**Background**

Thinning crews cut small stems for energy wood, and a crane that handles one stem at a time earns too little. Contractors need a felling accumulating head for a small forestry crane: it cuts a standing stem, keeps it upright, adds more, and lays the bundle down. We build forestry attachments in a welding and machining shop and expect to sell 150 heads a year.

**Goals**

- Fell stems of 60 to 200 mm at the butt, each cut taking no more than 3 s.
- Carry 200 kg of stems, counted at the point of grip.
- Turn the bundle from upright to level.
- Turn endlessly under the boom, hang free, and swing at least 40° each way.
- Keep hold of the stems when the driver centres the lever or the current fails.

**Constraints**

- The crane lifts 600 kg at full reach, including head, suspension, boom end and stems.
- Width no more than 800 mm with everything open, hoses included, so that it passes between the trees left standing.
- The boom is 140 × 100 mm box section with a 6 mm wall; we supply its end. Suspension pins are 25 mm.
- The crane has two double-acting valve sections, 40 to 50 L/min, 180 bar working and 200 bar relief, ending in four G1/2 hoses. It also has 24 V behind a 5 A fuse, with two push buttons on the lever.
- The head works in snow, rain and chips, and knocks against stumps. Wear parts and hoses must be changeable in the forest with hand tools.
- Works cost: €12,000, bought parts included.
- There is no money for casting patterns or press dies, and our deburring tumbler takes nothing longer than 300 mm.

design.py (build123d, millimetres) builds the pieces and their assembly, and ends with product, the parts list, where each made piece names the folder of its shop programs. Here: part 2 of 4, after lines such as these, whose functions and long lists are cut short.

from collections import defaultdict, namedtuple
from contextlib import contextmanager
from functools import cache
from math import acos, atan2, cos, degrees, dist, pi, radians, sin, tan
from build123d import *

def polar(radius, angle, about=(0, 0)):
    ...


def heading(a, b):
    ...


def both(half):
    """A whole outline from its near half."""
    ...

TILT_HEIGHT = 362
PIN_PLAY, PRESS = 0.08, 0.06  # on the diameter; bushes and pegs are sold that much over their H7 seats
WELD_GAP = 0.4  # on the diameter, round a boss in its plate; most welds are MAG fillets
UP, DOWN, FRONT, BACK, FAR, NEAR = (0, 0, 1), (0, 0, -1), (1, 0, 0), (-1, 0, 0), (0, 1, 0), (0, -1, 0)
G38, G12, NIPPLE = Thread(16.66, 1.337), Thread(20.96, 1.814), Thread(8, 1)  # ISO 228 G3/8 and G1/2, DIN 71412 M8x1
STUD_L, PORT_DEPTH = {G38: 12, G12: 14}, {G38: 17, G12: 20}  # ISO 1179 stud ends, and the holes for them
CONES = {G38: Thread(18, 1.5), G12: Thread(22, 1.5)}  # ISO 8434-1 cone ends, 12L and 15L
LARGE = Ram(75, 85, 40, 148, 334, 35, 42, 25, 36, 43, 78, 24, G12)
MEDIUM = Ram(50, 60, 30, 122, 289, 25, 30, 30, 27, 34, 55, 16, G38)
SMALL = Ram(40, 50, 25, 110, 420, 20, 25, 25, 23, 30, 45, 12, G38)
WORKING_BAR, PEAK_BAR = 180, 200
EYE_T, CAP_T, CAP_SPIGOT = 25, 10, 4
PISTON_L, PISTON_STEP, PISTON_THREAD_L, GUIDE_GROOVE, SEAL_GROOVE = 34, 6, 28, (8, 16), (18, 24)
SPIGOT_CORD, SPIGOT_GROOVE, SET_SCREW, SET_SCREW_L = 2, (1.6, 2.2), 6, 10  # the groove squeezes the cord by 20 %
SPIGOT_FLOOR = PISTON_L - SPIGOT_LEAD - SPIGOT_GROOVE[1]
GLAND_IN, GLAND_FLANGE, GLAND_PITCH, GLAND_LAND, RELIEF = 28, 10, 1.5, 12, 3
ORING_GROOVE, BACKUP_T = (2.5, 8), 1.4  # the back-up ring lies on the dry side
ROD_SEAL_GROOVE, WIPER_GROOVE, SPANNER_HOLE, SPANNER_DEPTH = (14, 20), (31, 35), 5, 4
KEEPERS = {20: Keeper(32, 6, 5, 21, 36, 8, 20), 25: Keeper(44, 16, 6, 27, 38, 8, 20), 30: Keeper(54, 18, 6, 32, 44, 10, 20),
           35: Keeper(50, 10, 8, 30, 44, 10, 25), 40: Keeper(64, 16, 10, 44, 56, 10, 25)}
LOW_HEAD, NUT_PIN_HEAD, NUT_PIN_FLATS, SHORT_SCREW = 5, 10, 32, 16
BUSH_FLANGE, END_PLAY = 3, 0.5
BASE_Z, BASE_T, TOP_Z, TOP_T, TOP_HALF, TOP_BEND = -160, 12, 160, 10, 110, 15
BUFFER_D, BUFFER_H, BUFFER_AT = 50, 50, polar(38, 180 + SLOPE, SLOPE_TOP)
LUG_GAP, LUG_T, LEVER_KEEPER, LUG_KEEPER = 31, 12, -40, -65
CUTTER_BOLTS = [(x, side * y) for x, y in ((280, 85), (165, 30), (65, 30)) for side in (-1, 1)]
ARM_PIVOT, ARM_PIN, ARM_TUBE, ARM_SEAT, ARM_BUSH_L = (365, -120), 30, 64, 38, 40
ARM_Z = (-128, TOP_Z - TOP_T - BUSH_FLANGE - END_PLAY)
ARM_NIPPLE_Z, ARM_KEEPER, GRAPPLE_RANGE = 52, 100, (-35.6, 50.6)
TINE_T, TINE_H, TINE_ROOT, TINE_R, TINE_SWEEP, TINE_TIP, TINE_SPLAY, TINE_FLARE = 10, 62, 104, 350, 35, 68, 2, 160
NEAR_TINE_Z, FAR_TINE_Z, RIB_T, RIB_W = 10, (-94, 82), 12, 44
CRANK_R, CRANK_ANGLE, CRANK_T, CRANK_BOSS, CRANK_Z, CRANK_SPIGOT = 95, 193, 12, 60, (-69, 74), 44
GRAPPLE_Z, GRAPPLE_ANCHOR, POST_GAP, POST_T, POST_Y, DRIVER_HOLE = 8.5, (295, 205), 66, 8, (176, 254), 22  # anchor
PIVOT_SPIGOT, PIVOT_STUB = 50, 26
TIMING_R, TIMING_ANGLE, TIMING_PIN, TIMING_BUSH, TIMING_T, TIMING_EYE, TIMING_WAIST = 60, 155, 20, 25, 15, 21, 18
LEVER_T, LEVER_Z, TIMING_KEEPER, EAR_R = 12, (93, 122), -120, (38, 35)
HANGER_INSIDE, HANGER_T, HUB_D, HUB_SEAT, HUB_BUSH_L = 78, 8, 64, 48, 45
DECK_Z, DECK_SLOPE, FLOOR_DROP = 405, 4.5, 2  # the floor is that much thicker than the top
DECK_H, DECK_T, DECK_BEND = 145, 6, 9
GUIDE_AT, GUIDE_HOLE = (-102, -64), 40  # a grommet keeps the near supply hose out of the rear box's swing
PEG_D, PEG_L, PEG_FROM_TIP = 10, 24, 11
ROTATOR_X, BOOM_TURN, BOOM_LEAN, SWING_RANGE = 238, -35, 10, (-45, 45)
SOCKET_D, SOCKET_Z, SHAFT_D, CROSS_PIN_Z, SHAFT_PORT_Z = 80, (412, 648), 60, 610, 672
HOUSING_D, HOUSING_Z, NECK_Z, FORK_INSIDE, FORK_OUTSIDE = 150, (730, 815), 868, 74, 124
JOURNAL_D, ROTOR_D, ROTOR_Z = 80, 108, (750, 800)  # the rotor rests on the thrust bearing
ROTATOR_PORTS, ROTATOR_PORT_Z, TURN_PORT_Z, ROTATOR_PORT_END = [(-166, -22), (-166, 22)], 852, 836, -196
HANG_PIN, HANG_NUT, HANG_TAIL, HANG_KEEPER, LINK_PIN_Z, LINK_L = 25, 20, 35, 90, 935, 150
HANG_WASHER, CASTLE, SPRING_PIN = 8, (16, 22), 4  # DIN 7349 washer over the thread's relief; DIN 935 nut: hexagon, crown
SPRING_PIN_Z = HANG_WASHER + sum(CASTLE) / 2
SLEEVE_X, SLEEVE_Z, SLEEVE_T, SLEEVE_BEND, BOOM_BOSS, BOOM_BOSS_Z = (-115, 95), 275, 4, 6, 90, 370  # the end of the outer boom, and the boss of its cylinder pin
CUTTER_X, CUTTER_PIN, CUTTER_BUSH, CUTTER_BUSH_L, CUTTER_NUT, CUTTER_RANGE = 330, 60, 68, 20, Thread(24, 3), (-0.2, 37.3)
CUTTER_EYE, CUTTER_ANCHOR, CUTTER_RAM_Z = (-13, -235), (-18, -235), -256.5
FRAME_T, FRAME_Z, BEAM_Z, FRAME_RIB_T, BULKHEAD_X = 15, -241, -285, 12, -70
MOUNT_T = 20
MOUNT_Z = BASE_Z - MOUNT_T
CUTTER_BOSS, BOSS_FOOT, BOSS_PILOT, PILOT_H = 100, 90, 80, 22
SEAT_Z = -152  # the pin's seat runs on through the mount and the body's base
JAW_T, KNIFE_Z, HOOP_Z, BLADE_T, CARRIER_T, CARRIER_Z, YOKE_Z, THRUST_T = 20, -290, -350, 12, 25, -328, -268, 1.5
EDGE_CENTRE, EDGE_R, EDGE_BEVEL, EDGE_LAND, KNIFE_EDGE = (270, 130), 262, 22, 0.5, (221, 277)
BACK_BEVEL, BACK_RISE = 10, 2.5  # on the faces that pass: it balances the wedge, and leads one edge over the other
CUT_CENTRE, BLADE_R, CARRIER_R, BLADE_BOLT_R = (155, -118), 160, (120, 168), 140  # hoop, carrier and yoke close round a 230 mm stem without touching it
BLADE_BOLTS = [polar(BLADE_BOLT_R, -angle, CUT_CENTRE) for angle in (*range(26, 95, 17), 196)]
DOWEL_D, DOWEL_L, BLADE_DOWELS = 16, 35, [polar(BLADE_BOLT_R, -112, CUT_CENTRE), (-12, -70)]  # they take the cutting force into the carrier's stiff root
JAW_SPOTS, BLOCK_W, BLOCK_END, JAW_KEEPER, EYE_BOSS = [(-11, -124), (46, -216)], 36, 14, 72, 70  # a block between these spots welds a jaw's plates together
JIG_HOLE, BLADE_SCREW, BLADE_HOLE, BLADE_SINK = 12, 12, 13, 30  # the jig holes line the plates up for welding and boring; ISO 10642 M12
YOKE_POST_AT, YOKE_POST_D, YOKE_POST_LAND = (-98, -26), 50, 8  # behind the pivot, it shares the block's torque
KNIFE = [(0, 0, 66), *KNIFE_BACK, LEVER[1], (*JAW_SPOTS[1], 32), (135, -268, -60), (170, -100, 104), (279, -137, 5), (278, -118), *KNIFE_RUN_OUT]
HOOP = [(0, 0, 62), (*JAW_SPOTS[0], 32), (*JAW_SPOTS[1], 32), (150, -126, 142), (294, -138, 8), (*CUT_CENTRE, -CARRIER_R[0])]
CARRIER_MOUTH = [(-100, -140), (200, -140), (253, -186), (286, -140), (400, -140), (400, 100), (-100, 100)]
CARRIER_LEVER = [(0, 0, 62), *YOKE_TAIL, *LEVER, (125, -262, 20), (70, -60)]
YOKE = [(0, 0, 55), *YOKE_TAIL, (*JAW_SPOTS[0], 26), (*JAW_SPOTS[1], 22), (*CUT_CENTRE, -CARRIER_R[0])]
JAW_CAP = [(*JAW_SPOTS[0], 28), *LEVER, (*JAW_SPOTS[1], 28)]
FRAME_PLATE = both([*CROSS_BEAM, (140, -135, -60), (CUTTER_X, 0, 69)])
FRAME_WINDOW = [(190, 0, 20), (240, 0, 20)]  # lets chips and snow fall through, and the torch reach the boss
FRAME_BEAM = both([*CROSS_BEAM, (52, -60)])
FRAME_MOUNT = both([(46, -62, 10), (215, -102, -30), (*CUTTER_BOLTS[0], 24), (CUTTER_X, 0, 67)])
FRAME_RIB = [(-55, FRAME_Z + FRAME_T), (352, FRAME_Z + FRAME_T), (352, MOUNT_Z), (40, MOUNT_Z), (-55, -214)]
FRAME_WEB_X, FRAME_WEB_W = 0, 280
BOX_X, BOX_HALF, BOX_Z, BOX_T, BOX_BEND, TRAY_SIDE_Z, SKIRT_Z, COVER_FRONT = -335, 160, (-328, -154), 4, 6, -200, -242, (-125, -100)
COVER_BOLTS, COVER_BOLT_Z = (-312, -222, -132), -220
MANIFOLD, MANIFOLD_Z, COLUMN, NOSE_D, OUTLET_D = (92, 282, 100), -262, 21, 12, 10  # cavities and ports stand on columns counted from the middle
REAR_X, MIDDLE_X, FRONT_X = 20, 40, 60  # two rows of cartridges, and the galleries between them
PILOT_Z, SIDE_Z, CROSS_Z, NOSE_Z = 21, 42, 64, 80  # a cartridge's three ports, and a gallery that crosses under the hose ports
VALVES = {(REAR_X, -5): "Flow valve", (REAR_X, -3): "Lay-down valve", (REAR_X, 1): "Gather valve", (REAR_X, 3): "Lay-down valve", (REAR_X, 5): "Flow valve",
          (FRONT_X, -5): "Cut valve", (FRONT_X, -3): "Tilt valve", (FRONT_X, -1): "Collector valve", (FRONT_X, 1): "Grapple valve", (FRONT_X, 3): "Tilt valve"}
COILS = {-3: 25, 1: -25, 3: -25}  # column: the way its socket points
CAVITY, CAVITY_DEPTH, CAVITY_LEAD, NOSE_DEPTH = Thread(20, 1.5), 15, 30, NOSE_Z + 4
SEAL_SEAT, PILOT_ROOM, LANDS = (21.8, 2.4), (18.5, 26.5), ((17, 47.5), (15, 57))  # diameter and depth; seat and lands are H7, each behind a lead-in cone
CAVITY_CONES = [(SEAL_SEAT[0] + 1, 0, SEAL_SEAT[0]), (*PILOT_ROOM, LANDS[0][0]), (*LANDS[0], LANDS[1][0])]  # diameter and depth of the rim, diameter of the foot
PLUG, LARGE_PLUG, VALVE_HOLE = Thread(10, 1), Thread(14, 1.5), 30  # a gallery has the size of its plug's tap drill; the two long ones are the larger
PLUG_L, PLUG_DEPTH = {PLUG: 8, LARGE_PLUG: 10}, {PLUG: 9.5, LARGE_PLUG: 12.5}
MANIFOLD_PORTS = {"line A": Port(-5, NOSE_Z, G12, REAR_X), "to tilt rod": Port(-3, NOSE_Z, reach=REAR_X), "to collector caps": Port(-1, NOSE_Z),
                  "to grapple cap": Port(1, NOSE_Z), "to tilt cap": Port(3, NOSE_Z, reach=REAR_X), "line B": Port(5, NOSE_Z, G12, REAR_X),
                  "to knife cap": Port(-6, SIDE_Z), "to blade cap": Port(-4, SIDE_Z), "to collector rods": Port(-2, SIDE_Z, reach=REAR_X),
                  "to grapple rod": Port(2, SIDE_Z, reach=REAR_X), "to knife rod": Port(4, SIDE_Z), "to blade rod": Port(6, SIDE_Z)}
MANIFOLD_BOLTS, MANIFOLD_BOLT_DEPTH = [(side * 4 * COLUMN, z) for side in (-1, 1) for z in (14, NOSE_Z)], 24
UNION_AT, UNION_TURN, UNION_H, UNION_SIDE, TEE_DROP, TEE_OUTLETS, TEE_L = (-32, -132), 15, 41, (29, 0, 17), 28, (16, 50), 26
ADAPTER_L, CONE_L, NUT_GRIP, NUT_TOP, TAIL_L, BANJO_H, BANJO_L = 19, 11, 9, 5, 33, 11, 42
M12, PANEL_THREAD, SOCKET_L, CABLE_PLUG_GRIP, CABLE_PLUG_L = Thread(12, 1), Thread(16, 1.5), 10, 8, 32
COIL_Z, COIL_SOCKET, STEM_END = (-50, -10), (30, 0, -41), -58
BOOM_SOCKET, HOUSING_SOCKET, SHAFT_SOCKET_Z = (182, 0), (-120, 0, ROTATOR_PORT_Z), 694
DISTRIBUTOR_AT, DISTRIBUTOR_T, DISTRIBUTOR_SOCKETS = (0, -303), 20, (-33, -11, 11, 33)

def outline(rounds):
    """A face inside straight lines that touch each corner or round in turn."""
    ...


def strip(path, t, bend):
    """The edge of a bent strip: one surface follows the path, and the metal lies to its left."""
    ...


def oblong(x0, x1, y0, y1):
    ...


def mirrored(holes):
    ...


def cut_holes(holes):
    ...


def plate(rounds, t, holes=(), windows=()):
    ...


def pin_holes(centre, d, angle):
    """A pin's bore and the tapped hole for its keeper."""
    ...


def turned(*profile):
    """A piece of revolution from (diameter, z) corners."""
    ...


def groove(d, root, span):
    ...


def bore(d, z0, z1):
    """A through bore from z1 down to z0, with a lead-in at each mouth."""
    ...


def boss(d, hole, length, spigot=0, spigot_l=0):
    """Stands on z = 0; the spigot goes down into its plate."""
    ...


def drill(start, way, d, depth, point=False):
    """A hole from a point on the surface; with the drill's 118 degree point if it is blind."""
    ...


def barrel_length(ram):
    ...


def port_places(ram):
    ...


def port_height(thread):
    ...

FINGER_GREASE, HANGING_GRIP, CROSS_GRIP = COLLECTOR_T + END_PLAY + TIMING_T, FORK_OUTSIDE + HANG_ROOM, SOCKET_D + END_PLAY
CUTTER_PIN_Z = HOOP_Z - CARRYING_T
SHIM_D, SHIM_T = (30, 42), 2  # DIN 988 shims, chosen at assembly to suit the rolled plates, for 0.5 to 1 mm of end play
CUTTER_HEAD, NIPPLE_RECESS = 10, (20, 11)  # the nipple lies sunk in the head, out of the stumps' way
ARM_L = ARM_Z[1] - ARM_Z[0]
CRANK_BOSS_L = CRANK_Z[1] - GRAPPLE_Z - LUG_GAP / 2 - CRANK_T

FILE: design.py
@cache
def make_boom_boss():
    return turned((0, 0), (BOOM_BOSS - 1, 0), (BOOM_BOSS, 0.5), (BOOM_BOSS, 4), (BOOM_BOSS - 2, 5), (64, 5), (64, 8), (62, 9), (40, 9), (40, 12), (38, 13), (0, 13))


# Cutter
def bevel_cutter(t, start, end):
    """What the wheel takes off both faces of a hollow edge, between two angles about its centre."""
    lip = BACK_RISE + EDGE_LAND
    run, back_run = (t + 1 - lip) / tan(radians(EDGE_BEVEL)), (BACK_RISE + 1) / tan(radians(BACK_BEVEL))
    with BuildPart() as part:
        with BuildSketch(Plane(origin=(*EDGE_CENTRE, 0), x_dir=(*polar(1, start), 0), z_dir=(*polar(1, start - 90), 0))):
            Polygon((EDGE_R - 90, -1), (EDGE_R + back_run, -1), (EDGE_R, BACK_RISE), (EDGE_R, lip), (EDGE_R + run, t + 1), (EDGE_R - 90, t + 1), align=None)
        revolve(axis=Axis((*EDGE_CENTRE, 0), (0, 0, 1)), revolution_arc=end - start)
    return part.part


JIG_HOLES, DOWEL_HOLES = [(at, JIG_HOLE) for at in JAW_SPOTS], [(at, DOWEL_D) for at in BLADE_DOWELS]
BLOCK_SPAN, YOKE_GAP, POST_HOLE = dist(*JAW_SPOTS), YOKE_Z - CARRIER_Z - CARRIER_T, (YOKE_POST_AT, JIG_HOLE)


def jaw_block(height):
    """Along x from its first jig hole."""
    return plate(oblong(-BLOCK_END, BLOCK_SPAN + BLOCK_END, -BLOCK_W / 2, BLOCK_W / 2), height, [((0, 0), JIG_HOLE), ((BLOCK_SPAN, 0), JIG_HOLE)])


@cache
def make_knife():
    with BuildPart() as part:
        add(plate(KNIFE, JAW_T, [((0, 0), CUTTER_BUSH), (CUTTER_EYE, LARGE.pin), *JIG_HOLES]))
        add(bevel_cutter(JAW_T, *KNIFE_EDGE), mode=Mode.SUBTRACT)
    return part.part


BLADE_EDGE = (205, 285)


@cache
def make_blade():
    with BuildPart() as part:
        with BuildSketch():
            with Locations(CUT_CENTRE):
                Circle(BLADE_R)
            add(outline([(*BLADE_DOWELS[1], 19), (30, -90, 30)]))
            cut_holes([(EDGE_CENTRE, 2 * EDGE_R - 2), ((0, 0), 96), *[(at, BLADE_SCREW) for at in BLADE_BOLTS], *DOWEL_HOLES])
            with Locations(Pos(JAW_SPOTS[0]) * Rot(0, 0, heading(*JAW_SPOTS))):  # room for the block and its weld
                add(outline([(-24, -60), (BLOCK_SPAN + 24, -60), (BLOCK_SPAN + 14, 18, 10), (-14, 18, 10)]), mode=Mode.SUBTRACT)
        extrude(amount=BLADE_T)
        add(bevel_cutter(BLADE_T, *BLADE_EDGE), mode=Mode.SUBTRACT)
    return part.part


@cache
def make_carrier():
    """A bow behind the blade that stays clear of the stump."""
    with BuildPart() as part:
        with BuildSketch():
            with Locations(CUT_CENTRE):
                Circle(CARRIER_R[1])
            add(outline(CARRIER_MOUTH), mode=Mode.SUBTRACT)
            add(outline(CARRIER_LEVER))
            cut_holes([(CUT_CENTRE, 2 * CARRIER_R[0]), ((0, 0), CUTTER_BUSH), (CUTTER_EYE, PIVOT_SPIGOT + WELD_GAP), *JIG_HOLES, POST_HOLE, *DOWEL_HOLES])
        extrude(amount=CARRIER_T)
        with Locations(*[(*at, CARRIER_T) for at in BLADE_BOLTS]):
            CounterSinkHole(BLADE_HOLE / 2, BLADE_SINK / 2, counter_sink_angle=90)
    return part.part


@cache
def make_hoop(): return plate(HOOP, JAW_T, [((0, 0), CUTTER_BUSH), *JIG_HOLES])
@cache
def make_yoke(): return plate(YOKE, CARRIER_T, [((0, 0), CUTTER_BUSH), *JIG_HOLES, POST_HOLE])
@cache
def make_jaw_cap(): return plate(JAW_CAP, FRAME_T, [*pin_holes(CUTTER_EYE, LARGE.pin, JAW_KEEPER), *JIG_HOLES])
@cache
def make_hoop_block(): return jaw_block(KNIFE_Z - HOOP_Z - JAW_T)
@cache
def make_cap_block(): return jaw_block(FRAME_Z - KNIFE_Z - JAW_T)
@cache
def make_yoke_block(): return jaw_block(YOKE_GAP)
@cache
def make_yoke_post(): return ring(JIG_HOLE, YOKE_POST_D, 0, YOKE_GAP)
@cache
def make_eye_boss(): return boss(EYE_BOSS, LARGE.pin, KNIFE_Z + JAW_T - CARRIER_Z - CARRIER_T, PIVOT_SPIGOT, CARRIER_T)
@cache
def make_thrust_ring(): return boss(90, CUTTER_PIN + 0.5, KNIFE_Z - CARRIER_Z - CARRIER_T - END_PLAY)  # faced at assembly, for 0.5 to 1 mm between knife and blade


@cache
def make_frame_plate():
    return plate(FRAME_PLATE, FRAME_T, [((CUTTER_X, 0), BOSS_FOOT + WELD_GAP), *mirrored([*pin_holes(CUTTER_ANCHOR, LARGE.pin, 90), (UNION_AT, 12)])], [FRAME_WINDOW])


@cache
def make_frame_beam(): return plate(FRAME_BEAM, FRAME_T, mirrored([(CUTTER_ANCHOR, LARGE.pin)]))
@cache
def make_frame_mount(): return plate(FRAME_MOUNT, MOUNT_T, [((CUTTER_X, 0), BOSS_PILOT + WELD_GAP), *[(at, 16) for at in CUTTER_BOLTS]])
@cache
def make_frame_rib(): return plate(FRAME_RIB, FRAME_RIB_T)
@cache
def make_frame_web(): return plate(oblong(-FRAME_WEB_W / 2, FRAME_WEB_W / 2, BEAM_Z + FRAME_T, FRAME_Z), FRAME_RIB_T)


@cache
def make_bulkhead():
    """Fills the tray's mouth, and is welded to its floor and both sides."""
    half, top = BOX_HALF - 2 * BOX_T - WELD_GAP / 2, FRAME_Z + FRAME_T - 4
    corners = [(side * (half - BOX_BEND), BOX_Z[0] + BOX_T + BOX_BEND, BOX_BEND) for side in (-1, 1)]
    return plate([*corners, (half, top), (-half, top)], HANGER_T, [(DISTRIBUTOR_AT, 9)])


@cache
def make_cutter_boss():
    waist, seat, top = MOUNT_Z - FRAME_Z, SEAT_Z - FRAME_Z, BASE_Z + PILOT_H - FRAME_Z
    return turned((BOSS_FOOT - 1, 0), (BOSS_FOOT, 0.5), (BOSS_FOOT, FRAME_T), (CUTTER_BOSS, FRAME_T), (CUTTER_BOSS, waist), (BOSS_PILOT, waist), (BOSS_PILOT, top - 1),
                  (BOSS_PILOT - 2, top), (CUTTER_NUT.d + 1, top), (CUTTER_NUT.d + 1, seat), (CUTTER_PIN, seat), *bore(CUTTER_PIN, 0, seat)[2:])


# Rear box
MANIFOLD_X = BOX_X + BOX_T


@cache
def make_tray():
    """A channel with a back; the two rear corners are welded shut."""
    half, fold = BOX_HALF - BOX_T, BOX_T + BOX_BEND
    start, foot, top = BOX_X + fold + 2, BOX_Z[0] + fold + 2, BOX_Z[1] - BOX_T - 1
    with BuildPart() as part:
        sides = strip([(-half, TRAY_SIDE_Z), (-half, BOX_Z[0]), (half, BOX_Z[0]), (half, TRAY_SIDE_Z)], BOX_T, BOX_BEND)
        extrude(Plane.YZ.offset(start) * sides, amount=BULKHEAD_X - start)
        back = strip([(BOX_X, top), (BOX_X, BOX_Z[0]), (BULKHEAD_X, BOX_Z[0])], BOX_T, BOX_BEND)
        extrude(Plane.XZ * back, amount=half - fold - 1, both=True)
        extrude(Plane.YZ.offset(BOX_X) * outline(oblong(BOX_T + 1 - half, half - BOX_T - 1, foot, top)), amount=BOX_T)
        for y in (-half, half - BOX_T):
            extrude(Plane.XZ.offset(y) * outline(oblong(BOX_X + BOX_T + 1, start, foot, TRAY_SIDE_Z)), amount=BOX_T)
        for x in COVER_BOLTS:
            drill((x, -half, COVER_BOLT_Z), (0, 1, 0), 11, 2 * half)
        for x, column in VALVES:
            if x == FRONT_X:  # a key reaches the adjusters from below
                drill((MANIFOLD_X + x, column * COLUMN, BOX_Z[0]), UP, VALVE_HOLE, BOX_T)
        for y, z in MANIFOLD_BOLTS:
            drill((BOX_X, y, MANIFOLD_Z + z), (1, 0, 0), 11, BOX_T)
    return part.part


@cache
def make_cover():
    with BuildPart() as part:
        hood = strip([(BOX_HALF, SKIRT_Z), (BOX_HALF, BOX_Z[1]), (-BOX_HALF, BOX_Z[1]), (-BOX_HALF, SKIRT_Z)], BOX_T, BOX_BEND)
        extrude(Plane.YZ.offset(BOX_X) * hood, amount=COVER_FRONT[1] - BOX_X)
        mouth = [(COVER_FRONT[0], 0), (COVER_FRONT[0], -190), (COVER_FRONT[1], -205), (COVER_FRONT[1], 0)]
        extrude(Plane.XZ * outline(mouth), amount=BOX_HALF, both=True, mode=Mode.SUBTRACT)
        for x in COVER_BOLTS:
            drill((x, -BOX_HALF, COVER_BOLT_Z), (0, 1, 0), 11, 2 * BOX_HALF)
    return part.part


def gallery(way, x, column, z, size=PLUG):
    """A drilling that comes from the face behind it and just passes a point: its mouth, way, depth and plug."""
    (deep, wide, high), y = MANIFOLD, column * COLUMN
    mouth = {FAR: (x, -wide / 2, z), NEAR: (x, wide / 2, z), FRONT: (0, y, z), BACK: (deep, y, z), UP: (x, y, 0), DOWN: (x, y, high)}[way]
    return mouth, way, dist(mouth, (x, y, z)) + 2, size


GALLERIES = [
    # line A comes in at the noses of its flow valve and the cut valve, and goes on from the cut valve's side to both cutter caps
    gallery(FAR, FRONT_X, -4, SIDE_Z),
    # line B comes in at the nose of its flow valve, and goes straight on to both cutter rods
    gallery(DOWN, FRONT_X, 5, SIDE_Z), gallery(NEAR, FRONT_X, 4, SIDE_Z),
    # throttled A: to the collector rods, the sides of the near lay-down and tilt valves, the pilots of cut and collector valve, and the grapple valve's side
    gallery(FAR, REAR_X, -2, SIDE_Z), gallery(FRONT, FRONT_X, -3, SIDE_Z), gallery(FAR, FRONT_X, -1, PILOT_Z),
    gallery(UP, MIDDLE_X, -2, SIDE_Z), gallery(FAR, MIDDLE_X, 1, PILOT_Z, LARGE_PLUG), gallery(UP, MIDDLE_X, 1, SIDE_Z), gallery(BACK, MIDDLE_X, 1, SIDE_Z),
    # throttled B: to the grapple rod, the sides of the gather valve and the far lay-down and tilt valves, and the grapple valve's pilot
    gallery(NEAR, REAR_X, 1, SIDE_Z), gallery(FRONT, FRONT_X, 3, SIDE_Z), gallery(NEAR, FRONT_X, 1, PILOT_Z),
    # from the gather valve's nose to the collector valve's side
    gallery(FRONT, MIDDLE_X, 1, CROSS_Z), gallery(NEAR, MIDDLE_X, -1, CROSS_Z, LARGE_PLUG), gallery(DOWN, MIDDLE_X, -1, SIDE_Z), gallery(FRONT, FRONT_X, -1, SIDE_Z)]


def cavity():
    """For an M20x1.5 cartridge: seal seat, thread, pilot room, two sealing lands, and the nose's bore."""
    mouth, upper, lower = [[(rim, z), (foot, z + (rim - foot) / 2 / tan(radians(CAVITY_LEAD)))] for rim, z, foot in CAVITY_CONES]
    return turned((0, 0), *mouth, SEAL_SEAT, (CAVITY.d, SEAL_SEAT[1]), (CAVITY.d, CAVITY_DEPTH), (PILOT_ROOM[0], CAVITY_DEPTH), *upper, *lower, LANDS[1],
                  (NOSE_D, LANDS[1][1]), (NOSE_D, NOSE_DEPTH), (0, NOSE_DEPTH + NOSE_D / 2 / tan(radians(59))))


@cache
def make_manifold():
    """Cartridges go in from below, hoses at the front; every gallery's mouth is plugged."""
    with BuildPart() as part:
        Box(*MANIFOLD, align=(Align.MIN, Align.CENTER, Align.MIN))
        with Locations(*[(x, column * COLUMN) for x, column in VALVES]):
            add(cavity(), mode=Mode.SUBTRACT)
        for mouth, way, depth, size in GALLERIES:
            drill(mouth, way, size.d - size.pitch, depth, point=True)
            drill(mouth, way, size.d, PLUG_DEPTH[size])
        for column, z, thread, reach in MANIFOLD_PORTS.values():
            drill((MANIFOLD[0], column * COLUMN, z), BACK, thread.d, PORT_DEPTH[thread])
            drill((MANIFOLD[0], column * COLUMN, z), BACK, OUTLET_D, MANIFOLD[0] - reach)
        for y, z in MANIFOLD_BOLTS:
            drill((0, y, z), FRONT, 10, MANIFOLD_BOLT_DEPTH, point=True)
    return part.part


# Bought parts
HEXAGONS = {8: (13, 5.3), 10: (16, 6.4), 16: (24, 10)}  # across flats, bolt head
LOCK_WASHERS = {8: (8.7, 13.5, 2.5), 10: (10.7, 16.6, 2.5), 16: (17, 25.4, 3.4)}  # wedge-locking pairs
BLADE_SCREW_HEAD = 2.24 * BLADE_SCREW
WELD_NUTS = {8: (14, 6.5), 10: (17, 8)}  # DIN 929: across flats, height
FITTING_FLATS = {G38: 22, G12: 27}


def ring(inside, outside, z0, z1):
    return turned((inside, z0), (outside, z0), (outside, z1), (inside, z1))


def hexagon(flats, z0, z1):
    edge = min(0.06 * flats, (z1 - z0) / 4)
    with BuildPart() as part:
        with BuildSketch(Plane.XY.offset(z0)):
            RegularPolygon(flats / 2, 6, major_radius=False)
        extrude(amount=z1 - z0)
        add(turned((0, z0), (0.98 * flats, z0), (1.2 * flats, z0 + edge), (1.2 * flats, z1 - edge), (0.98 * flats, z1), (0, z1)), mode=Mode.INTERSECT)
    return part.part


def joined(*solids, holes=()):
    with BuildPart() as part:
        for solid in solids:
            add(solid)
        for hole in holes:
            drill(*hole)
    return part.part


def stub(d, z0, z1):
    return turned((0, z0), (d, z0), (d, z1), (0, z1))


def ferrule(thread, start, end):
    """The crimped sleeve of a hose end."""
    d = round(thread.d) + 5
    return turned((0, start), (d - 7, start), (d - 7, end - 24), (d, end - 22), (d, end), (0, end))


@cache
def bolt(d, length):
    flats, head = HEXAGONS[d]
    return joined(hexagon(flats, 0, head), turned((0, -length), (d - 1.2, -length), (d, 0.6 - length), (d, 0), (0, 0)))


@cache
def nut(d, flats, height, collar=0):
    top = [turned((0, height), (0.94 * flats, height), (0.8 * flats, height + collar), (0, height + collar))] if collar else []
    return joined(hexagon(flats, 0, height), *top, holes=[((0, 0, 0), (0, 0, 1), d, height + collar)])


@cache
def lock_washer(d): return ring(*LOCK_WASHERS[d][:2], 0, LOCK_WASHERS[d][2])
@cache
def bush(inside, outside, length): return turned((outside - 1, -length), (outside + PRESS, 1 - length), (outside + PRESS, 0), *bore(inside, -length, 0))
@cache
def piston_seal(ram): return turned((ram.bore - 8, 0.6), (ram.bore - 2, 0.6), (ram.bore + 1, 2.2), (ram.bore + 1, 3.8), (ram.bore - 2, 5.4), (ram.bore - 8, 5.4))
@cache
def guide_ring(ram): return ring(ram.bore - 3, ram.bore - 0.06, 0.1, 7.9)
@cache
def backup_ring(ram): return ring(ram.bore - 5, ram.bore - 0.02, 0, BACKUP_T)
@cache
def rod_seal(ram): return turned((ram.rod - 1, 0.4), (ram.rod + 1.6, 0.4), (ram.rod + 4, 3), (ram.rod + 6, 0.4), (ram.rod + 8, 0.4), (ram.rod + 8, 5.6), (ram.rod + 0.6, 5.6))
@cache
def wiper(ram): return turned((ram.rod + 1, 0.4), (ram.rod + 6, 0.4), (ram.rod + 6, 3.6), (ram.rod - 0.8, 3.6))
@cache
def grease_nipple(): return joined(hexagon(10, 0, 4), turned((0, -5.5), (8, -5.5), (8, 2), (4.6, 4), (4.6, 6), (6.5, 7.5), (6.5, 8.5), (4, 10), (0, 10)))
@cache
def thrust_washer(t): return ring(CUTTER_PIN + 0.5, 90, 0, t)
@cache
def shim_pack(): return ring(*SHIM_D, 0, SHIM_T)
@cache
def thick_washer(): return ring(HANG_NUT + 1, 44, 0, HANG_WASHER)
@cache
def spring_pin(): return turned((2.4, -15), (3.4, -15), (SPRING_PIN + PRESS, -14.3), (SPRING_PIN + PRESS, 14.3), (3.4, 15), (2.4, 15))
@cache
def dowel(): return joined(turned((0, 0), (DOWEL_D - 1.5, 0), (DOWEL_D + 0.02, 2), (DOWEL_D + 0.02, DOWEL_L - 2), (DOWEL_D - 1.5, DOWEL_L), (0, DOWEL_L)),
                           holes=[((0, 0, 0), UP, 8, 14, True)])  # drawn out from below; the hole ends short of the joint with the blade
@cache
def grommet(): return turned((32, -3), (44, -3), *groove(GUIDE_HOLE + 6, GUIDE_HOLE, (0, DECK_T + FLOOR_DROP)), (44, 11), (32, 11))
@cache
def cover_washer(): return ring(10.5, 30, 0, 2.5)
@cache
def peg(): return turned((0, 0), (PEG_D - 1, 0), (PEG_D + PRESS, 1), (PEG_D + PRESS, PEG_L - 1), (PEG_D - 1, PEG_L), (0, PEG_L))
@cache
def plug(size): return stub(size.d, -PLUG_L[size], 0) - hexagon(size.d / 2, -4, 2)
@cache
def set_screw(): return turned((0, -SET_SCREW_L), (4, -SET_SCREW_L), (SET_SCREW, 1 - SET_SCREW_L), (SET_SCREW, 0), (0, 0)) - hexagon(3, -3.5, 2)
@cache
def flush_nipple(): return joined(hexagon(9, 0, 3), stub(NIPPLE.d, -6.5, 0))


@cache
def angled_nipple():
    """Leads the grease gun past the near arm's tube to the tilt cylinder's anchor"""
    head = turned((0, 0), (6.5, 0), (6.5, 5), (4.6, 7), (4.6, 9), (6.5, 10.5), (6.5, 11.5), (4, 13), (0, 13))
    return joined(hexagon(9, 0, 11), stub(NIPPLE.d, -5.5, 0), Pos(0, 0, 7.5) * Rot(45, 0, 0) * head)


@cache
def buffer():
    waist = BUFFER_H / 2
    return turned((0, -TOP_T), (10, -TOP_T), (10, 0), (BUFFER_D, 0), (BUFFER_D, waist - 2), (BUFFER_D - 4, waist), (BUFFER_D, waist + 2),
                  (BUFFER_D, BUFFER_H - 3), (BUFFER_D - 6, BUFFER_H), (0, BUFFER_H))


@cache
def flanged_bush(inside, outside, length):
    return turned((outside - 1, -length), (outside + PRESS, 1 - length), (outside + PRESS, 0), (outside + 12, 0), (outside + 12, BUSH_FLANGE), *bore(inside, -length, BUSH_FLANGE))


@cache
def o_ring(inside, cord):
    with BuildPart() as part:
        Torus((inside + cord) / 2, cord / 2)
    return part.part


@cache
def blade_screw():
    return joined(turned((0, -35), (9.6, -35), (12, -33.8), (12, -7.44), (BLADE_SCREW_HEAD, 0), (0, 0))) - hexagon(8, -5, 3)


@cache
def castle_nut():
    with BuildPart() as part:
        add(joined(hexagon(30, 0, CASTLE[0]), stub(28, *CASTLE), holes=[((0, 0, 0), UP, HANG_NUT, CASTLE[1])]))
        with BuildSketch(Plane.XY.offset(CASTLE[0])):
            for angle in (0, 60, 120):
                Rectangle(SPRING_PIN + 0.5, 40, rotation=angle)
        extrude(amount=CASTLE[1], mode=Mode.SUBTRACT)
    return part.part


@cache
def cartridge(ports, solenoid=False):
    """Adjuster or stem down."""
    lands = [corner for d, top in ((LANDS[0][0], SIDE_Z - 7), (LANDS[1][0], LANDS[1][1] - 1))[3 - ports:] for corner in groove(12, d - 0.04, (top - 5, top))]
    tip, (seat, seat_h) = lands[-1][1], SEAL_SEAT
    if solenoid:
        outside = [turned((0, STEM_END), (M12.d, STEM_END), (M12.d, COIL_Z[0] + 2), (13, COIL_Z[0] + 2), (13, 0), (0, 0))]
    else:
        outside = [stub(8, -44, 0), stub(18, -26, 0), hexagon(13, -32, -26)]
    body = turned((0, 0), (seat - 0.04, 0), (seat - 0.04, seat_h - 0.2), (CAVITY.d, seat_h - 0.2), (CAVITY.d, 12), (12, 13), *lands[:-1], (0, tip))
    return joined(body, hexagon(24, COIL_Z[1], 0), *outside, holes=[((0, 0, tip), DOWN, 8, tip - SIDE_Z + 4), ((-6, 0, SIDE_Z), FRONT, 7, 12)])


@cache
def coil():
    socket = Pos(0, 0, COIL_SOCKET[2]) * Rot(0, 90, 0) * stub(M12.d, 10, COIL_SOCKET[0])
    return joined(ring(13.1, 36, *COIL_Z), socket)

@cache
def distributor():
    """Its back lies on z = 0."""
    sockets = [Pos(y, 0) * stub(M12.d, DISTRIBUTOR_T, DISTRIBUTOR_T + SOCKET_L) for y in DISTRIBUTOR_SOCKETS]
    return joined(plate([(x, y, 4) for x, y in oblong(-42, 42, -10, 10)], DISTRIBUTOR_T), *sockets, holes=[((0, 0, 0), UP, 8, 14)])


@cache
def panel_socket(): return joined(stub(PANEL_THREAD.d, -10, 0), hexagon(18, 0, 4), stub(M12.d, 4, 4 + SOCKET_L))


@cache
def cable_plug():
    """Goes over a socket, whose face is z = 0."""
    return turned((0, 0), (M12.d, 0), (M12.d, -CABLE_PLUG_GRIP), (15, -CABLE_PLUG_GRIP), (15, 20), (9, CABLE_PLUG_L), (0, CABLE_PLUG_L))


@cache
def adapter(thread, stud):
    """A stud for the port, and a cone end for the hose's nut."""
    shoulder = ADAPTER_L - CONE_L
    return joined(stub(thread.d, -stud, 0), hexagon(FITTING_FLATS[thread], 0, shoulder), stub(CONES[thread].d, shoulder, ADAPTER_L), holes=[((0, 0, -stud), UP, 9, stud + ADAPTER_L)])


@cache
def hose_tail(thread):
    """Its swivel nut goes over a cone end, whose face is z = 0."""
    return joined(hexagon(FITTING_FLATS[thread], -NUT_GRIP, NUT_TOP), ferrule(thread, NUT_TOP, TAIL_L), holes=[((0, 0, 0), DOWN, CONES[thread].d, NUT_GRIP), ((0, 0, 0), UP, 9, TAIL_L)])


@cache
def banjo(thread):
    """Outlet along x."""
    d, stud = round(thread.d) + 10, STUD_L[thread]
    eye = turned((0, -stud), (thread.d, -stud), (thread.d, 0), (d - 5, 0), (d, 4), (d, 2 * BANJO_H - 4), (d - 5, 2 * BANJO_H), (0, 2 * BANJO_H))
    return joined(eye, hexagon(d - 7, 2 * BANJO_H, 2 * BANJO_H + 6), Pos(0, 0, BANJO_H) * Rot(0, 90, 0) * ferrule(thread, 0, BANJO_L),
                  holes=[((0, 0, -stud), (0, 0, 1), 9, stud + BANJO_H + 6), ((0, 0, BANJO_H), (1, 0, 0), 8, BANJO_L)])


@cache
def elbow_union():
    """Stands on its stud; one cone end looks up, the other along x."""
    cone, (reach, _, z) = CONES[G12].d, UNION_SIDE
    return joined(stub(12, -12, 0), hexagon(30, 0, UNION_H - CONE_L), stub(cone, z, UNION_H), Pos(0, 0, z) * Rot(0, 90, 0) * stub(cone, 0, reach),
                  holes=[((0, 0, UNION_H), DOWN, 11, UNION_H - z + 6), ((0, 0, z), FRONT, 9, reach)])


@cache
def bulkhead_tee():
    """Stands in the floor, held by its nut; one cone end looks down, two along x."""
    cone, top = CONES[G38].d, TEE_OUTLETS[1]
    outlets = [Pos(0, 0, z) * Rot(0, 90, 0) * stub(cone, 0, TEE_L) for z in TEE_OUTLETS]
    return joined(stub(cone, -TEE_DROP, 0), hexagon(24, 0, top + 13), *outlets,
                  holes=[((0, 0, -TEE_DROP), UP, 9, TEE_DROP + top + 5), *[((0, 0, z), FRONT, 6, TEE_L) for z in TEE_OUTLETS]])


EAR_SCREW = (FORK_OUTSIDE / 2, 0, LINK_PIN_Z - KEEPERS[HANG_PIN].reach)


@cache
def rotator_housing():
    z0, z1 = HOUSING_Z
    with BuildPart() as part:
        add(turned((0, z0), (HOUSING_D - 24, z0), (HOUSING_D, z0 + 8), (HOUSING_D, z0 + 24), (HOUSING_D - 28, z0 + 24), (HOUSING_D - 28, z1 - 20), (HOUSING_D, z1 - 20),
                   (HOUSING_D, z1 - 3), (HOUSING_D - 22, z1 + 3), (HOUSING_D - 26, NECK_Z - 6), (HOUSING_D - 38, NECK_Z), (0, NECK_Z)))
        with BuildSketch(Plane.XY.offset(z0 + 24)):
            with PolarLocations(HOUSING_D / 2 - 10, 12):
                Rectangle(16, 10)
        extrude(amount=z1 - z0 - 44)
        ear = outline([(-38, NECK_Z - 8), (38, NECK_Z - 8), (0, LINK_PIN_Z, 36)])
        for x in (-FORK_OUTSIDE / 2, FORK_INSIDE / 2):
            extrude(Plane.YZ.offset(x) * ear, amount=(FORK_OUTSIDE - FORK_INSIDE) / 2)
        extrude(Plane.XY.offset(z1 - 4) * outline(both([(-200, -30, 20), (-60, -44)])), amount=8)
        extrude(Plane.XY.offset(z1 + 4) * outline(oblong(ROTATOR_PORT_END, -50, -40, 40)), amount=ROTATOR_PORT_Z - z1 - 4)
        drill((-FORK_OUTSIDE / 2, 0, LINK_PIN_Z), (1, 0, 0), HANG_PIN, FORK_OUTSIDE)
        drill(EAR_SCREW, BACK, KEEPERS[HANG_PIN].screw, 18)
        drill((0, 0, z0), (0, 0, 1), JOURNAL_D + 0.1, ROTOR_Z[0] - z0)
        drill((0, 0, ROTOR_Z[0]), (0, 0, 1), ROTOR_D + 0.2, ROTOR_Z[1] - ROTOR_Z[0])
        for x, y in ROTATOR_PORTS:
            drill((x, y, ROTATOR_PORT_Z), DOWN, G12.d, PORT_DEPTH[G12])
            drill((ROTATOR_PORT_END, y, TURN_PORT_Z), FRONT, G38.d, PORT_DEPTH[G38])
        add(Pos(HOUSING_SOCKET) * stub(M12.d, 0, SOCKET_L))
    return part.part


@cache
def rotator_shaft():
    d, foot, z0 = SHAFT_D - PIN_PLAY, CROSS_PIN_Z - 35, HOUSING_Z[0]
    with BuildPart() as part:
        add(turned((0, foot), (d - 6, foot), (d, foot + 4), (d, SOCKET_Z[1] + 1), (72, SOCKET_Z[1] + 1), (72, z0 - 26), (100, z0 - 22), (100, z0 - 0.1),
                   (JOURNAL_D, z0 - 0.1), (JOURNAL_D, ROTOR_Z[0] + 0.05), (ROTOR_D, ROTOR_Z[0] + 0.05), (ROTOR_D, ROTOR_Z[1] - 0.1), (0, ROTOR_Z[1] - 0.1)))
        drill((0, -SHAFT_D / 2, CROSS_PIN_Z), (0, 1, 0), HANG_PIN, SHAFT_D)
        for side in (-1, 1):
            drill((0, side * 36, SHAFT_PORT_Z), (0, -side, 0), G12.d, PORT_DEPTH[G12])
        add(Pos(0, 0, SHAFT_SOCKET_Z) * Rot(0, -90, 0) * stub(M12.d, 0, 36 + SOCKET_L))
    return part.part


# Places, joins and order of assembly: each copy is set down once, where and how it goes in
HEAD = Pos(0, 0, TILT_HEIGHT)
DECK = HEAD * Pos(0, 0, DECK_Z) * Rot(0, -DECK_SLOPE, 0)
ROTATOR = HEAD * Pos(ROTATOR_X, 0, 0)
CRANE = ROTATOR * Rot(0, 0, BOOM_TURN)
LINK = CRANE * Pos(0, 0, LINK_PIN_Z + LINK_L)
BOOM = LINK * Rot(0, -BOOM_LEAN, 0)
CUTTER = HEAD * Pos(CUTTER_X, 0, 0)
OVER = Rot(180, 0, 0)
places, bodies, ports = defaultdict(list), {"crane": []}, {}
joins, joints, loops, drives, stops, springs, order = [], [], [], [], [], [], []
bench = [(order, None)]


def point(frame, *at):
    return [round(v, 7) for v in (frame * Pos(*at)).position]


def way(frame, direction=UP):
    return [round(v, 9) for v in ((frame * Pos(direction)).position - frame.position).normalized()]


def aim(frame, origin, z_dir, x_dir=None):
    return frame * Location(Plane(origin=origin, x_dir=x_dir, z_dir=z_dir))


def standing(y, frame=HEAD):
    """For a plate drawn in x and z, with its far face at y."""
    return frame * Pos(0, y, 0) * Rot(90, 0, 0)


def across(x, frame=HEAD):
    """For a plate drawn in y and z, with its rear face at x."""
    return frame * Location(Plane.YZ.offset(x))


@contextmanager
def aside(group, body):
    """Builds a group on a bench of its own."""
    bench.append(([], body))
    yield "@" + group
    order.append({"group": group, "steps": bench.pop()[0]})


def put(names, come_from=None, travel=400, **words):
    bench[-1][0].append({"put": names, **({"from": list(come_from), "travel": travel} if come_from else {}), **words})


def copy_of(piece, place, body=None):
    places[piece].append(place)
    bodies.setdefault(body or bench[-1][1], []).append(name := f"{piece}-{len(places[piece])}")
    return name


def fit(piece, place, come_from=None, travel=400, weld=(), press=None, body=None, **words):
    name = copy_of(piece, place, body)
    put([name], come_from, travel, **words)
    joins.extend([[name, other, "weld"] for other in weld] + [[name, press, "press"]] * bool(press))
    return name


def drive_in(piece, place, travel=40, **words):
    """A part that goes in along its own z."""
    return fit(piece, place, way(place), travel, **words)


def hinge(name, on, moves, frame, at=(0, 0, 0), axis=UP, **words):
    joints.append({"name": name, "type": "hinge", "on": on, "moves": moves, "at": point(frame, *at), "axis": way(frame, axis), **words})


def bush_tube(piece, tube, place, length, nipple=None):
    for end in (place, place * OVER):
        drive_in(piece, end * Pos(0, 0, length / 2), 55, press=tube)
    if nipple:
        drive_in("Grease nipple", aim(place, (0, -nipple[0] / 2, nipple[1]), NEAR), 12)


def bolt_in(d, length, seat, body=None):
    drive_in(f"Lock washer M{d}", seat, 10, body=body)
    drive_in(f"Bolt M{d}x{length}", seat * Pos(0, 0, LOCK_WASHERS[d][2]), length + 5, body=body)


def pin_in(piece, d, place, angle, body, travel, nipple=None, screw_l=None, sideways=None, keeper_piece=None):
    """The keeper is welded to its pin (preheated); one bolt holds both."""
    k, place = KEEPERS[d], place * Rot(0, 0, angle)
    with aside(f"{piece.lower()} {len(places[piece]) + 1}", body) as group:
        pin = fit(piece, place)
        fit(keeper_piece or f"Keeper {d}", place, way(place, DOWN), weld=[pin])
        if nipple:
            drive_in(nipple, place * Pos(0, 0, k.t + k.head_h), 12)
    if sideways:
        put([group], path=[[travel * v for v in way(place)], sideways])
    else:
        put([group], way(place), travel)
    bolt_in(k.screw, screw_l or k.screw_l, place * Pos(k.reach, 0, k.t), body)


def castle_nut_on(piece, grip, body):
    """On the copy of a pin that went in last."""
    shoulder = places[piece][-1] * Pos(0, 0, -grip) * OVER
    drive_in("Thick washer", shoulder, body=body)
    drive_in("Castle nut M20", shoulder * Pos(0, 0, HANG_WASHER), body=body)
    drive_in("Spring pin", aim(shoulder, (0, 0, SPRING_PIN_Z), FAR), 35, press=f"{piece}-{len(places[piece])}", body=body)


def hanging_pin_in(place, angle, body):
    pin_in("Hanging pin", HANG_PIN, place, angle, body, HANGING_GRIP + 45, keeper_piece="Hanging keeper")
    castle_nut_on("Hanging pin", HANGING_GRIP, body)


def fitting(port, piece, place, outlet, direction, body=None, travel=18, then=()):
    """The end of a hose or cable, whose mouth is kept for it."""
    if then:
        fit(piece, place, body=body, path=[[travel * v for v in way(place)], *then])
    else:
        drive_in(piece, place, travel, body=body)
    ports[port] = [body or bench[-1][1], point(place, *outlet), way(place, direction)]


def tail_in(port, thread, cone, guarded=False, then=()):
    """A hose's swivel nut goes onto a cone end; a spiral guard may run on over its sleeve."""
    fitting(port, f"{SIZES[thread]} hose tail", cone, (0, 0, NUT_TOP if guarded else TAIL_L), UP, then=then)


def adapter_in(port, thread, place):
    drive_in(f"{SIZES[thread]} adapter", place, 18)
    tail_in(port, thread, place * Pos(0, 0, ADAPTER_L))


def plug_in(port, socket, body=None):
    fitting(port, "Cable plug", socket, (0, 0, CABLE_PLUG_L), UP, body, 10)


def banjo_in(port, thread, place, toward, body=None):
    axis = Vector(way(place))
    place = Location(Plane(origin=place.position, x_dir=Vector(toward) - axis * axis.dot(Vector(toward)), z_dir=axis))
    fitting(port, f"{SIZES[thread]} banjo", place, (BANJO_L, 0, BANJO_H), FRONT, body)


SIZES = {G38: "Small", G12: "Large", LARGE: "Large", MEDIUM: "Medium", SMALL: "Small"}


def cylinder(name, ram, frame, anchor, eye, pin_axis, on, pushes, outlets, speed, roll=0):
    """Builds one cylinder as a group; returns the group, the way its rod points, its two end stops, and the step that fits its banjos."""
    size, length = SIZES[ram], dist(anchor, eye)
    axis = Vector(eye) - Vector(anchor)
    line = aim(frame, anchor, axis, Vector(pin_axis).cross(axis))
    out, back, tube = way(line), way(line, DOWN), line * Pos(0, 0, ram.neck + CAP_T) * Rot(0, 0, roll)
    piston, gland = tube * Pos(0, 0, CAP_SPIGOT + length - ram.shut), tube * Pos(0, 0, barrel_length(ram) - GLAND_IN)
    barrel_body, rod_body = f"{name} barrel", f"{name} rod"

    def eye_on(part, z, neck, body):
        middle = aim(line, (0, 0, z), FAR, neck)
        ring_name = fit(f"{size} eye", middle * Pos(0, 0, -EYE_T / 2), way(middle, BACK), 60, weld=[part], body=body)
        return lambda: drive_in(f"{size} eye bush", middle * Pos(0, 0, ram.bush_length / 2), press=ring_name, body=body)

    with aside(f"{name} gland", barrel_body) as gland_group:
        gland_name = fit(f"{size} gland", gland)
        fit(f"{size} rod seal", gland * Pos(0, 0, ROD_SEAL_GROOVE[0]), in_place="opened")  # both are closed rings, folded to go in
        fit(f"{size} wiper", gland * Pos(0, 0, WIPER_GROOVE[0]), in_place="opened")
        drive_in(f"{size} O-ring", gland * Pos(0, 0, (sum(ORING_GROOVE) - BACKUP_T) / 2) * OVER, 15)
        fit(f"{size} back-up ring", gland * Pos(0, 0, ORING_GROOVE[1] - BACKUP_T), in_place="wound")
    with aside(f"{name} piston", rod_body) as piston_group:
        piston_name = fit(f"{size} piston", piston)
        fit(f"{size} piston seal", piston * Pos(0, 0, SEAL_GROOVE[0]), out, 30)
    with aside(f"{name} rod", rod_body) as rod_group:
        rod_name = fit(f"{size} rod", piston * Pos(0, 0, PISTON_L))
        eye_on(rod_name, length, DOWN, rod_body)()
        put([gland_group], back)
        fit(f"{size} spigot ring", piston * Pos(0, 0, SPIGOT_FLOOR + SPIGOT_GROOVE[1] / 2), back, 40)  # oiled, and rolled on over a sleeve that covers the thread
        put([piston_group], back, 60)
        drive_in("Set screw", aim(piston, (0, -ram.rod_thread / 2 - SET_SCREW_L, sum(GUIDE_GROOVE) / 2), NEAR), 30)
        fit(f"{size} guide ring", piston * Pos(0, 0, GUIDE_GROOVE[0]), in_place="wound")
    with aside(f"{name} cylinder", barrel_body) as group:
        barrel = fit(f"{size} barrel", tube)
        cap = fit(f"{size} cap", tube * Pos(0, 0, -CAP_T), back, 20, weld=[barrel])
        press_bush = eye_on(cap, 0, UP, barrel_body)
        seats = [aim(tube, (0, ram.tube / 2, z), FAR) for z in port_places(ram)]
        for seat in seats:
            drive_in(f"{SIZES[ram.port]} port", seat, 10, weld=[barrel])
        press_bush()
        put([rod_group], out, 260)
        connect = lambda: [banjo_in(f"{name} {port}", ram.port, seat * Pos(0, 0, port_height(ram.port)), toward, barrel_body) for port, seat, toward in zip(("cap", "rod"), seats, outlets)]
        if ram != LARGE:
            connect()
    hinge(f"{name} swivel", on, barrel_body, line, axis=FAR, range=[-15, 15])  # only a bound: the loop sets the travel
    joints.append({"name": f"{name} stroke", "type": "slide", "on": barrel_body, "moves": rod_body, "at": point(piston, 0, 0, 0), "axis": out,
                   "range": [round(ram.shut - length, 2), round(ram.shut + ram.stroke - length, 2)]})
    loops.append({"between": [rod_body, pushes], "at": point(line, 0, 0, length), "axis": way(line, FAR)})
    per_bar = pi * ram.bore ** 2 / 40  # newtons
    drives.append({"joint": f"{name} stroke", "by": [barrel, piston_name], "rated": round(WORKING_BAR * per_bar, -2), "peak": round(PEAK_BAR * per_bar, -2), "speed": speed,
                   "brake": ram != LARGE})
    return group, out, ([piston_name, cap], [piston_name, gland_name]), connect


def stop_at(joint, angles, pairs):
    stops.extend({"joint": joint, "at": angle, "between": pair} for angle, pair in zip(angles, pairs))


def build_jaws():
    """The knife jaw straddles the blade; the blade jaw's yoke lies over the knife."""
    def level(z, t=0):
        return CUTTER * Pos(0, 0, z + t) * (OVER if t else Location())

    def block(piece, z, side, below):
        spots = [(x, side * y) for x, y in JAW_SPOTS]
        return drive_in(piece, CUTTER * Pos(*spots[0], z) * Rot(0, 0, heading(*spots)), weld=[below])

    def bush_pair(lower, lower_z, upper, upper_z, t):
        drive_in("Cutter bush", CUTTER * Pos(0, 0, lower_z + (t - CUTTER_BUSH_L) / 2) * OVER, press=lower)
        drive_in("Cutter bush", CUTTER * Pos(0, 0, upper_z + (t + CUTTER_BUSH_L) / 2), press=upper)

    with aside("knife jaw", "knife jaw") as knife_jaw:
        hoop = fit("Hoop", level(HOOP_Z))
        knife = fit("Knife", level(KNIFE_Z), UP, weld=[block("Hoop block", HOOP_Z + JAW_T, 1, hoop)])
        fit("Jaw cap", level(FRAME_Z), UP, weld=[block("Cap block", KNIFE_Z + JAW_T, 1, knife)])
        bush_pair(hoop, HOOP_Z, knife, KNIFE_Z, JAW_T)
    with aside("blade jaw", "blade jaw") as blade_jaw:
        top = CARRIER_Z + CARRIER_T
        carrier = fit("Carrier", level(CARRIER_Z, CARRIER_T))
        drive_in("Eye boss", CUTTER * Pos(CUTTER_EYE[0], -CUTTER_EYE[1], top), weld=[carrier])
        post = drive_in("Yoke post", CUTTER * Pos(YOKE_POST_AT[0], -YOKE_POST_AT[1], top), weld=[carrier])
        yoke = fit("Yoke", level(YOKE_Z, CARRIER_T), UP, weld=[block("Yoke block", top, -1, carrier), post])
        fit("Jaw cap", level(FAR_CAP_Z, FRAME_T), UP, weld=[yoke])
        bush_pair(carrier, CARRIER_Z, yoke, YOKE_Z, CARRIER_T)
        blade = fit("Blade", level(top, BLADE_T), (*polar(1, -90 - heading(*JAW_SPOTS)), 0))
        for x, y in BLADE_DOWELS:
            joins.append([fit("Dowel", CUTTER * Pos(x, -y, CARRIER_Z + 1), DOWN, 45, press=carrier), blade, "press"])
        for x, y in BLADE_BOLTS:
            drive_in("Blade screw", CUTTER * Pos(x, -y, CARRIER_Z + (BLADE_SINK - BLADE_SCREW_HEAD) / 2) * OVER)
    with aside("jaws", "knife jaw") as jaws:
        put([knife_jaw])
        fit("Carrying washer", level(HOOP_Z + JAW_T), BACK)
        fit("Thrust washer", level(KNIFE_Z + JAW_T + 0.25), UP)  # a thinner or thicker one where the gap under the yoke asks for it
        put([blade_jaw], FAR)
        fit("Thrust ring", level(top + 0.25), (-1, -0.85, 0))  # between the post and the hoop's block
        fit("Thrust washer", level(YOKE_Z + CARRIER_T + 0.25), UP)
    return jaws


FAR_CAP_Z = YOKE_Z + CARRIER_T


def build_cutter():
    frame_top = FRAME_Z + FRAME_T
    with aside("manifold", "body") as manifold:
        block = HEAD * Pos(MANIFOLD_X, 0, MANIFOLD_Z)
        fit("Manifold", block)
        for mouth, inward, _, size in GALLERIES:
            drive_in("Plug" if size == PLUG else "Large plug", aim(block, mouth, -Vector(inward)), 12)
        for (x, column), valve in VALVES.items():
            fit(valve, block * Pos(x, column * COLUMN), DOWN, 65)
        for column, turn in COILS.items():
            stem = block * Pos(REAR_X, column * COLUMN) * Rot(0, 0, turn)
            fit("Coil", stem, DOWN, 55)
            drive_in("Coil nut", stem * Pos(0, 0, COIL_Z[0]) * OVER, 15)
            plug_in(f"coil {column}", aim(stem, COIL_SOCKET, FRONT))
        for name, port in MANIFOLD_PORTS.items():
            adapter_in(name, port.thread, aim(block, (MANIFOLD[0], port.column * COLUMN, port.z), FRONT))
    jaws = build_jaws()
    with aside("cutter", "body") as cutter:
        top = fit("Frame plate", HEAD * Pos(0, 0, FRAME_Z))
        hub = fit("Cutter boss", CUTTER * Pos(0, 0, FRAME_Z), UP, weld=[top])
        ribs = [fit("Frame rib", standing(y), UP, weld=[top]) for y in (-CUTTER_BOSS / 2, CUTTER_BOSS / 2 + FRAME_RIB_T)]
        fit("Frame mount", HEAD * Pos(0, 0, MOUNT_Z), UP, weld=[*ribs, hub])  # welded from below only, so that the body sits flat
        web = fit("Frame web", across(FRAME_WEB_X), DOWN, weld=[top])
        beam = fit("Frame beam", HEAD * Pos(0, 0, BEAM_Z), DOWN, weld=[web])
        bulkhead = fit("Bulkhead", across(BULKHEAD_X - HANGER_T), BACK, weld=[top, beam])
        tray = fit("Tray", HEAD, DOWN, weld=[bulkhead])
        for side in (-1, 1):
            for x in COVER_BOLTS:
                drive_in("Weld nut M10", aim(HEAD, (x, side * (BOX_HALF - 2 * BOX_T), COVER_BOLT_Z), (0, -side, 0)), 10, weld=[tray])
        box = aim(HEAD, (BULKHEAD_X - HANGER_T, *DISTRIBUTOR_AT), BACK, FAR)
        drive_in("Distributor", box, 20)
        bolt_in(8, 20, aim(HEAD, (BULKHEAD_X, *DISTRIBUTOR_AT), FRONT))
        put([jaws], DOWN)
        fit("Carrying washer", CUTTER * Pos(0, 0, CUTTER_PIN_Z), DOWN, body="knife jaw")
        fit("Shim pack", CUTTER * Pos(0, 0, SEAT_Z - SHIM_T), DOWN)
        fit("Cutter pin", CUTTER * Pos(0, 0, CUTTER_PIN_Z), DOWN)
        drive_in("Grease nipple", CUTTER * Pos(0, 0, CUTTER_PIN_Z + NIPPLE_RECESS[1] - CUTTER_HEAD) * OVER, 25)
        drive_in("Locknut M24", CUTTER * Pos(0, 0, BASE_Z + PILOT_H))
        for name, side, cap_z in (("knife", 1, FRAME_Z), ("blade", -1, FAR_CAP_Z)):
            anchor, eye = (CUTTER_ANCHOR[0], side * CUTTER_ANCHOR[1]), (CUTTER_X + CUTTER_EYE[0], side * CUTTER_EYE[1])
            ram, _, ends, connect = cylinder(name, LARGE, HEAD, (*anchor, CUTTER_RAM_Z), (*eye, CUTTER_RAM_Z), UP, "body", f"{name} jaw", [(-1, side * 0.3, 0), (-1, side * 0.3, 0)], 70)
            put([ram], (0, -side, 0), 120)
            pin_in("Cutter ram pin", LARGE.pin, HEAD * Pos(*anchor, frame_top), side * 90, "body", 80, "Grease nipple")
            pin_in("Cutter ram pin", LARGE.pin, HEAD * Pos(*eye, cap_z + FRAME_T), side * JAW_KEEPER, f"{name} jaw", 80, "Grease nipple")
            connect()
            hinge(name, "body", f"{name} jaw", CUTTER, (0, 0, KNIFE_Z), (0, 0, side), range=CUTTER_RANGE)
            stop_at(name, CUTTER_RANGE, ends)
            union = HEAD * Pos(UNION_AT[0], side * UNION_AT[1], frame_top) * Rot(0, 0, 180 - side * UNION_TURN)
            drive_in("Elbow union", union, 16)
            tail_in(f"union {side} top", G12, union * Pos(0, 0, UNION_H), guarded=True)
            tail_in(f"union {side} side", G12, aim(union, UNION_SIDE, FRONT))
        for name, y in zip((*COILS, "in"), DISTRIBUTOR_SOCKETS):
            plug_in(f"distributor {name}", box * Pos(y, 0, DISTRIBUTOR_T + SOCKET_L))
        put([manifold], UP)
        for y, z in MANIFOLD_BOLTS:
            bolt_in(10, 25, aim(HEAD, (BOX_X, y, MANIFOLD_Z + z), BACK))
        fit("Cover", HEAD, UP)
        for side in (-1, 1):
            for x in COVER_BOLTS:
                seat = aim(HEAD, (x, side * BOX_HALF, COVER_BOLT_Z), (0, side, 0))
                drive_in("Cover washer", seat, 10)
                drive_in("Bolt M10x20", seat * Pos(0, 0, 2.5), 25)
    return cutter


def build_arm(body, pivot, side, tine_piece, tine_heights, lever_angle):
    """Tines, cranks and timing levers are welded to the tube; then it is bushed."""
    axis = HEAD * Pos(*pivot, 0)
    place = axis * Pos(0, 0, sum(ARM_Z) / 2) * Rot(0, 0, 90 - side * 100)
    tube = fit("Arm tube", place)
    for z in tine_heights:
        root = axis * Pos(0, 0, z) * Rot(0, 0, -side * TINE_SPLAY) * (OVER if side < 0 else Location())
        blade = fit(tine_piece, root, way(root, FRONT), 60, weld=[tube])
        fit("Tine rib", root * Pos(0, 0, -RIB_T / 2), way(root, (0.4, -1, 0)), 100, weld=[tube, blade])
    lever = axis * Rot(0, 0, lever_angle)
    if side > 0:
        crank = axis * Rot(0, 0, CRANK_ANGLE)
        for level, z in (("lower", CRANK_Z[0]), ("upper", GRAPPLE_Z + LUG_GAP / 2)):
            with aside(f"{level} crank", body) as group:
                first = fit("Crank", crank * Pos(0, 0, z))
                sleeve = drive_in("Crank boss", crank * Pos(CRANK_R, 0, z + CRANK_T), weld=[first])
                second = drive_in("Crank", crank * Pos(0, 0, z + CRANK_T + CRANK_BOSS_L), weld=[sleeve])
            put([group], way(crank, FRONT), 60)
            joins.extend([name, tube, "weld"] for name in (first, second))
    for z in LEVER_Z:
        turned_over = side < 0 and z == LEVER_Z[1]  # so that the far keeper's bolt stands clear of the top plate
        fit("Timing lever", lever * (Pos(0, 0, z + LEVER_T) * OVER if turned_over else Pos(0, 0, z)), way(lever, FRONT), 60, weld=[tube])
    bush_tube("Arm bush", tube, place, ARM_L, (ARM_TUBE, ARM_NIPPLE_Z - sum(ARM_Z) / 2))


def timing_pin_in(at, body, angle):
    pin_in("Timing pin", TIMING_PIN, HEAD * Pos(*at, LEVER_Z[1] + LEVER_T), angle, body, 90, "Flush nipple", SHORT_SCREW)
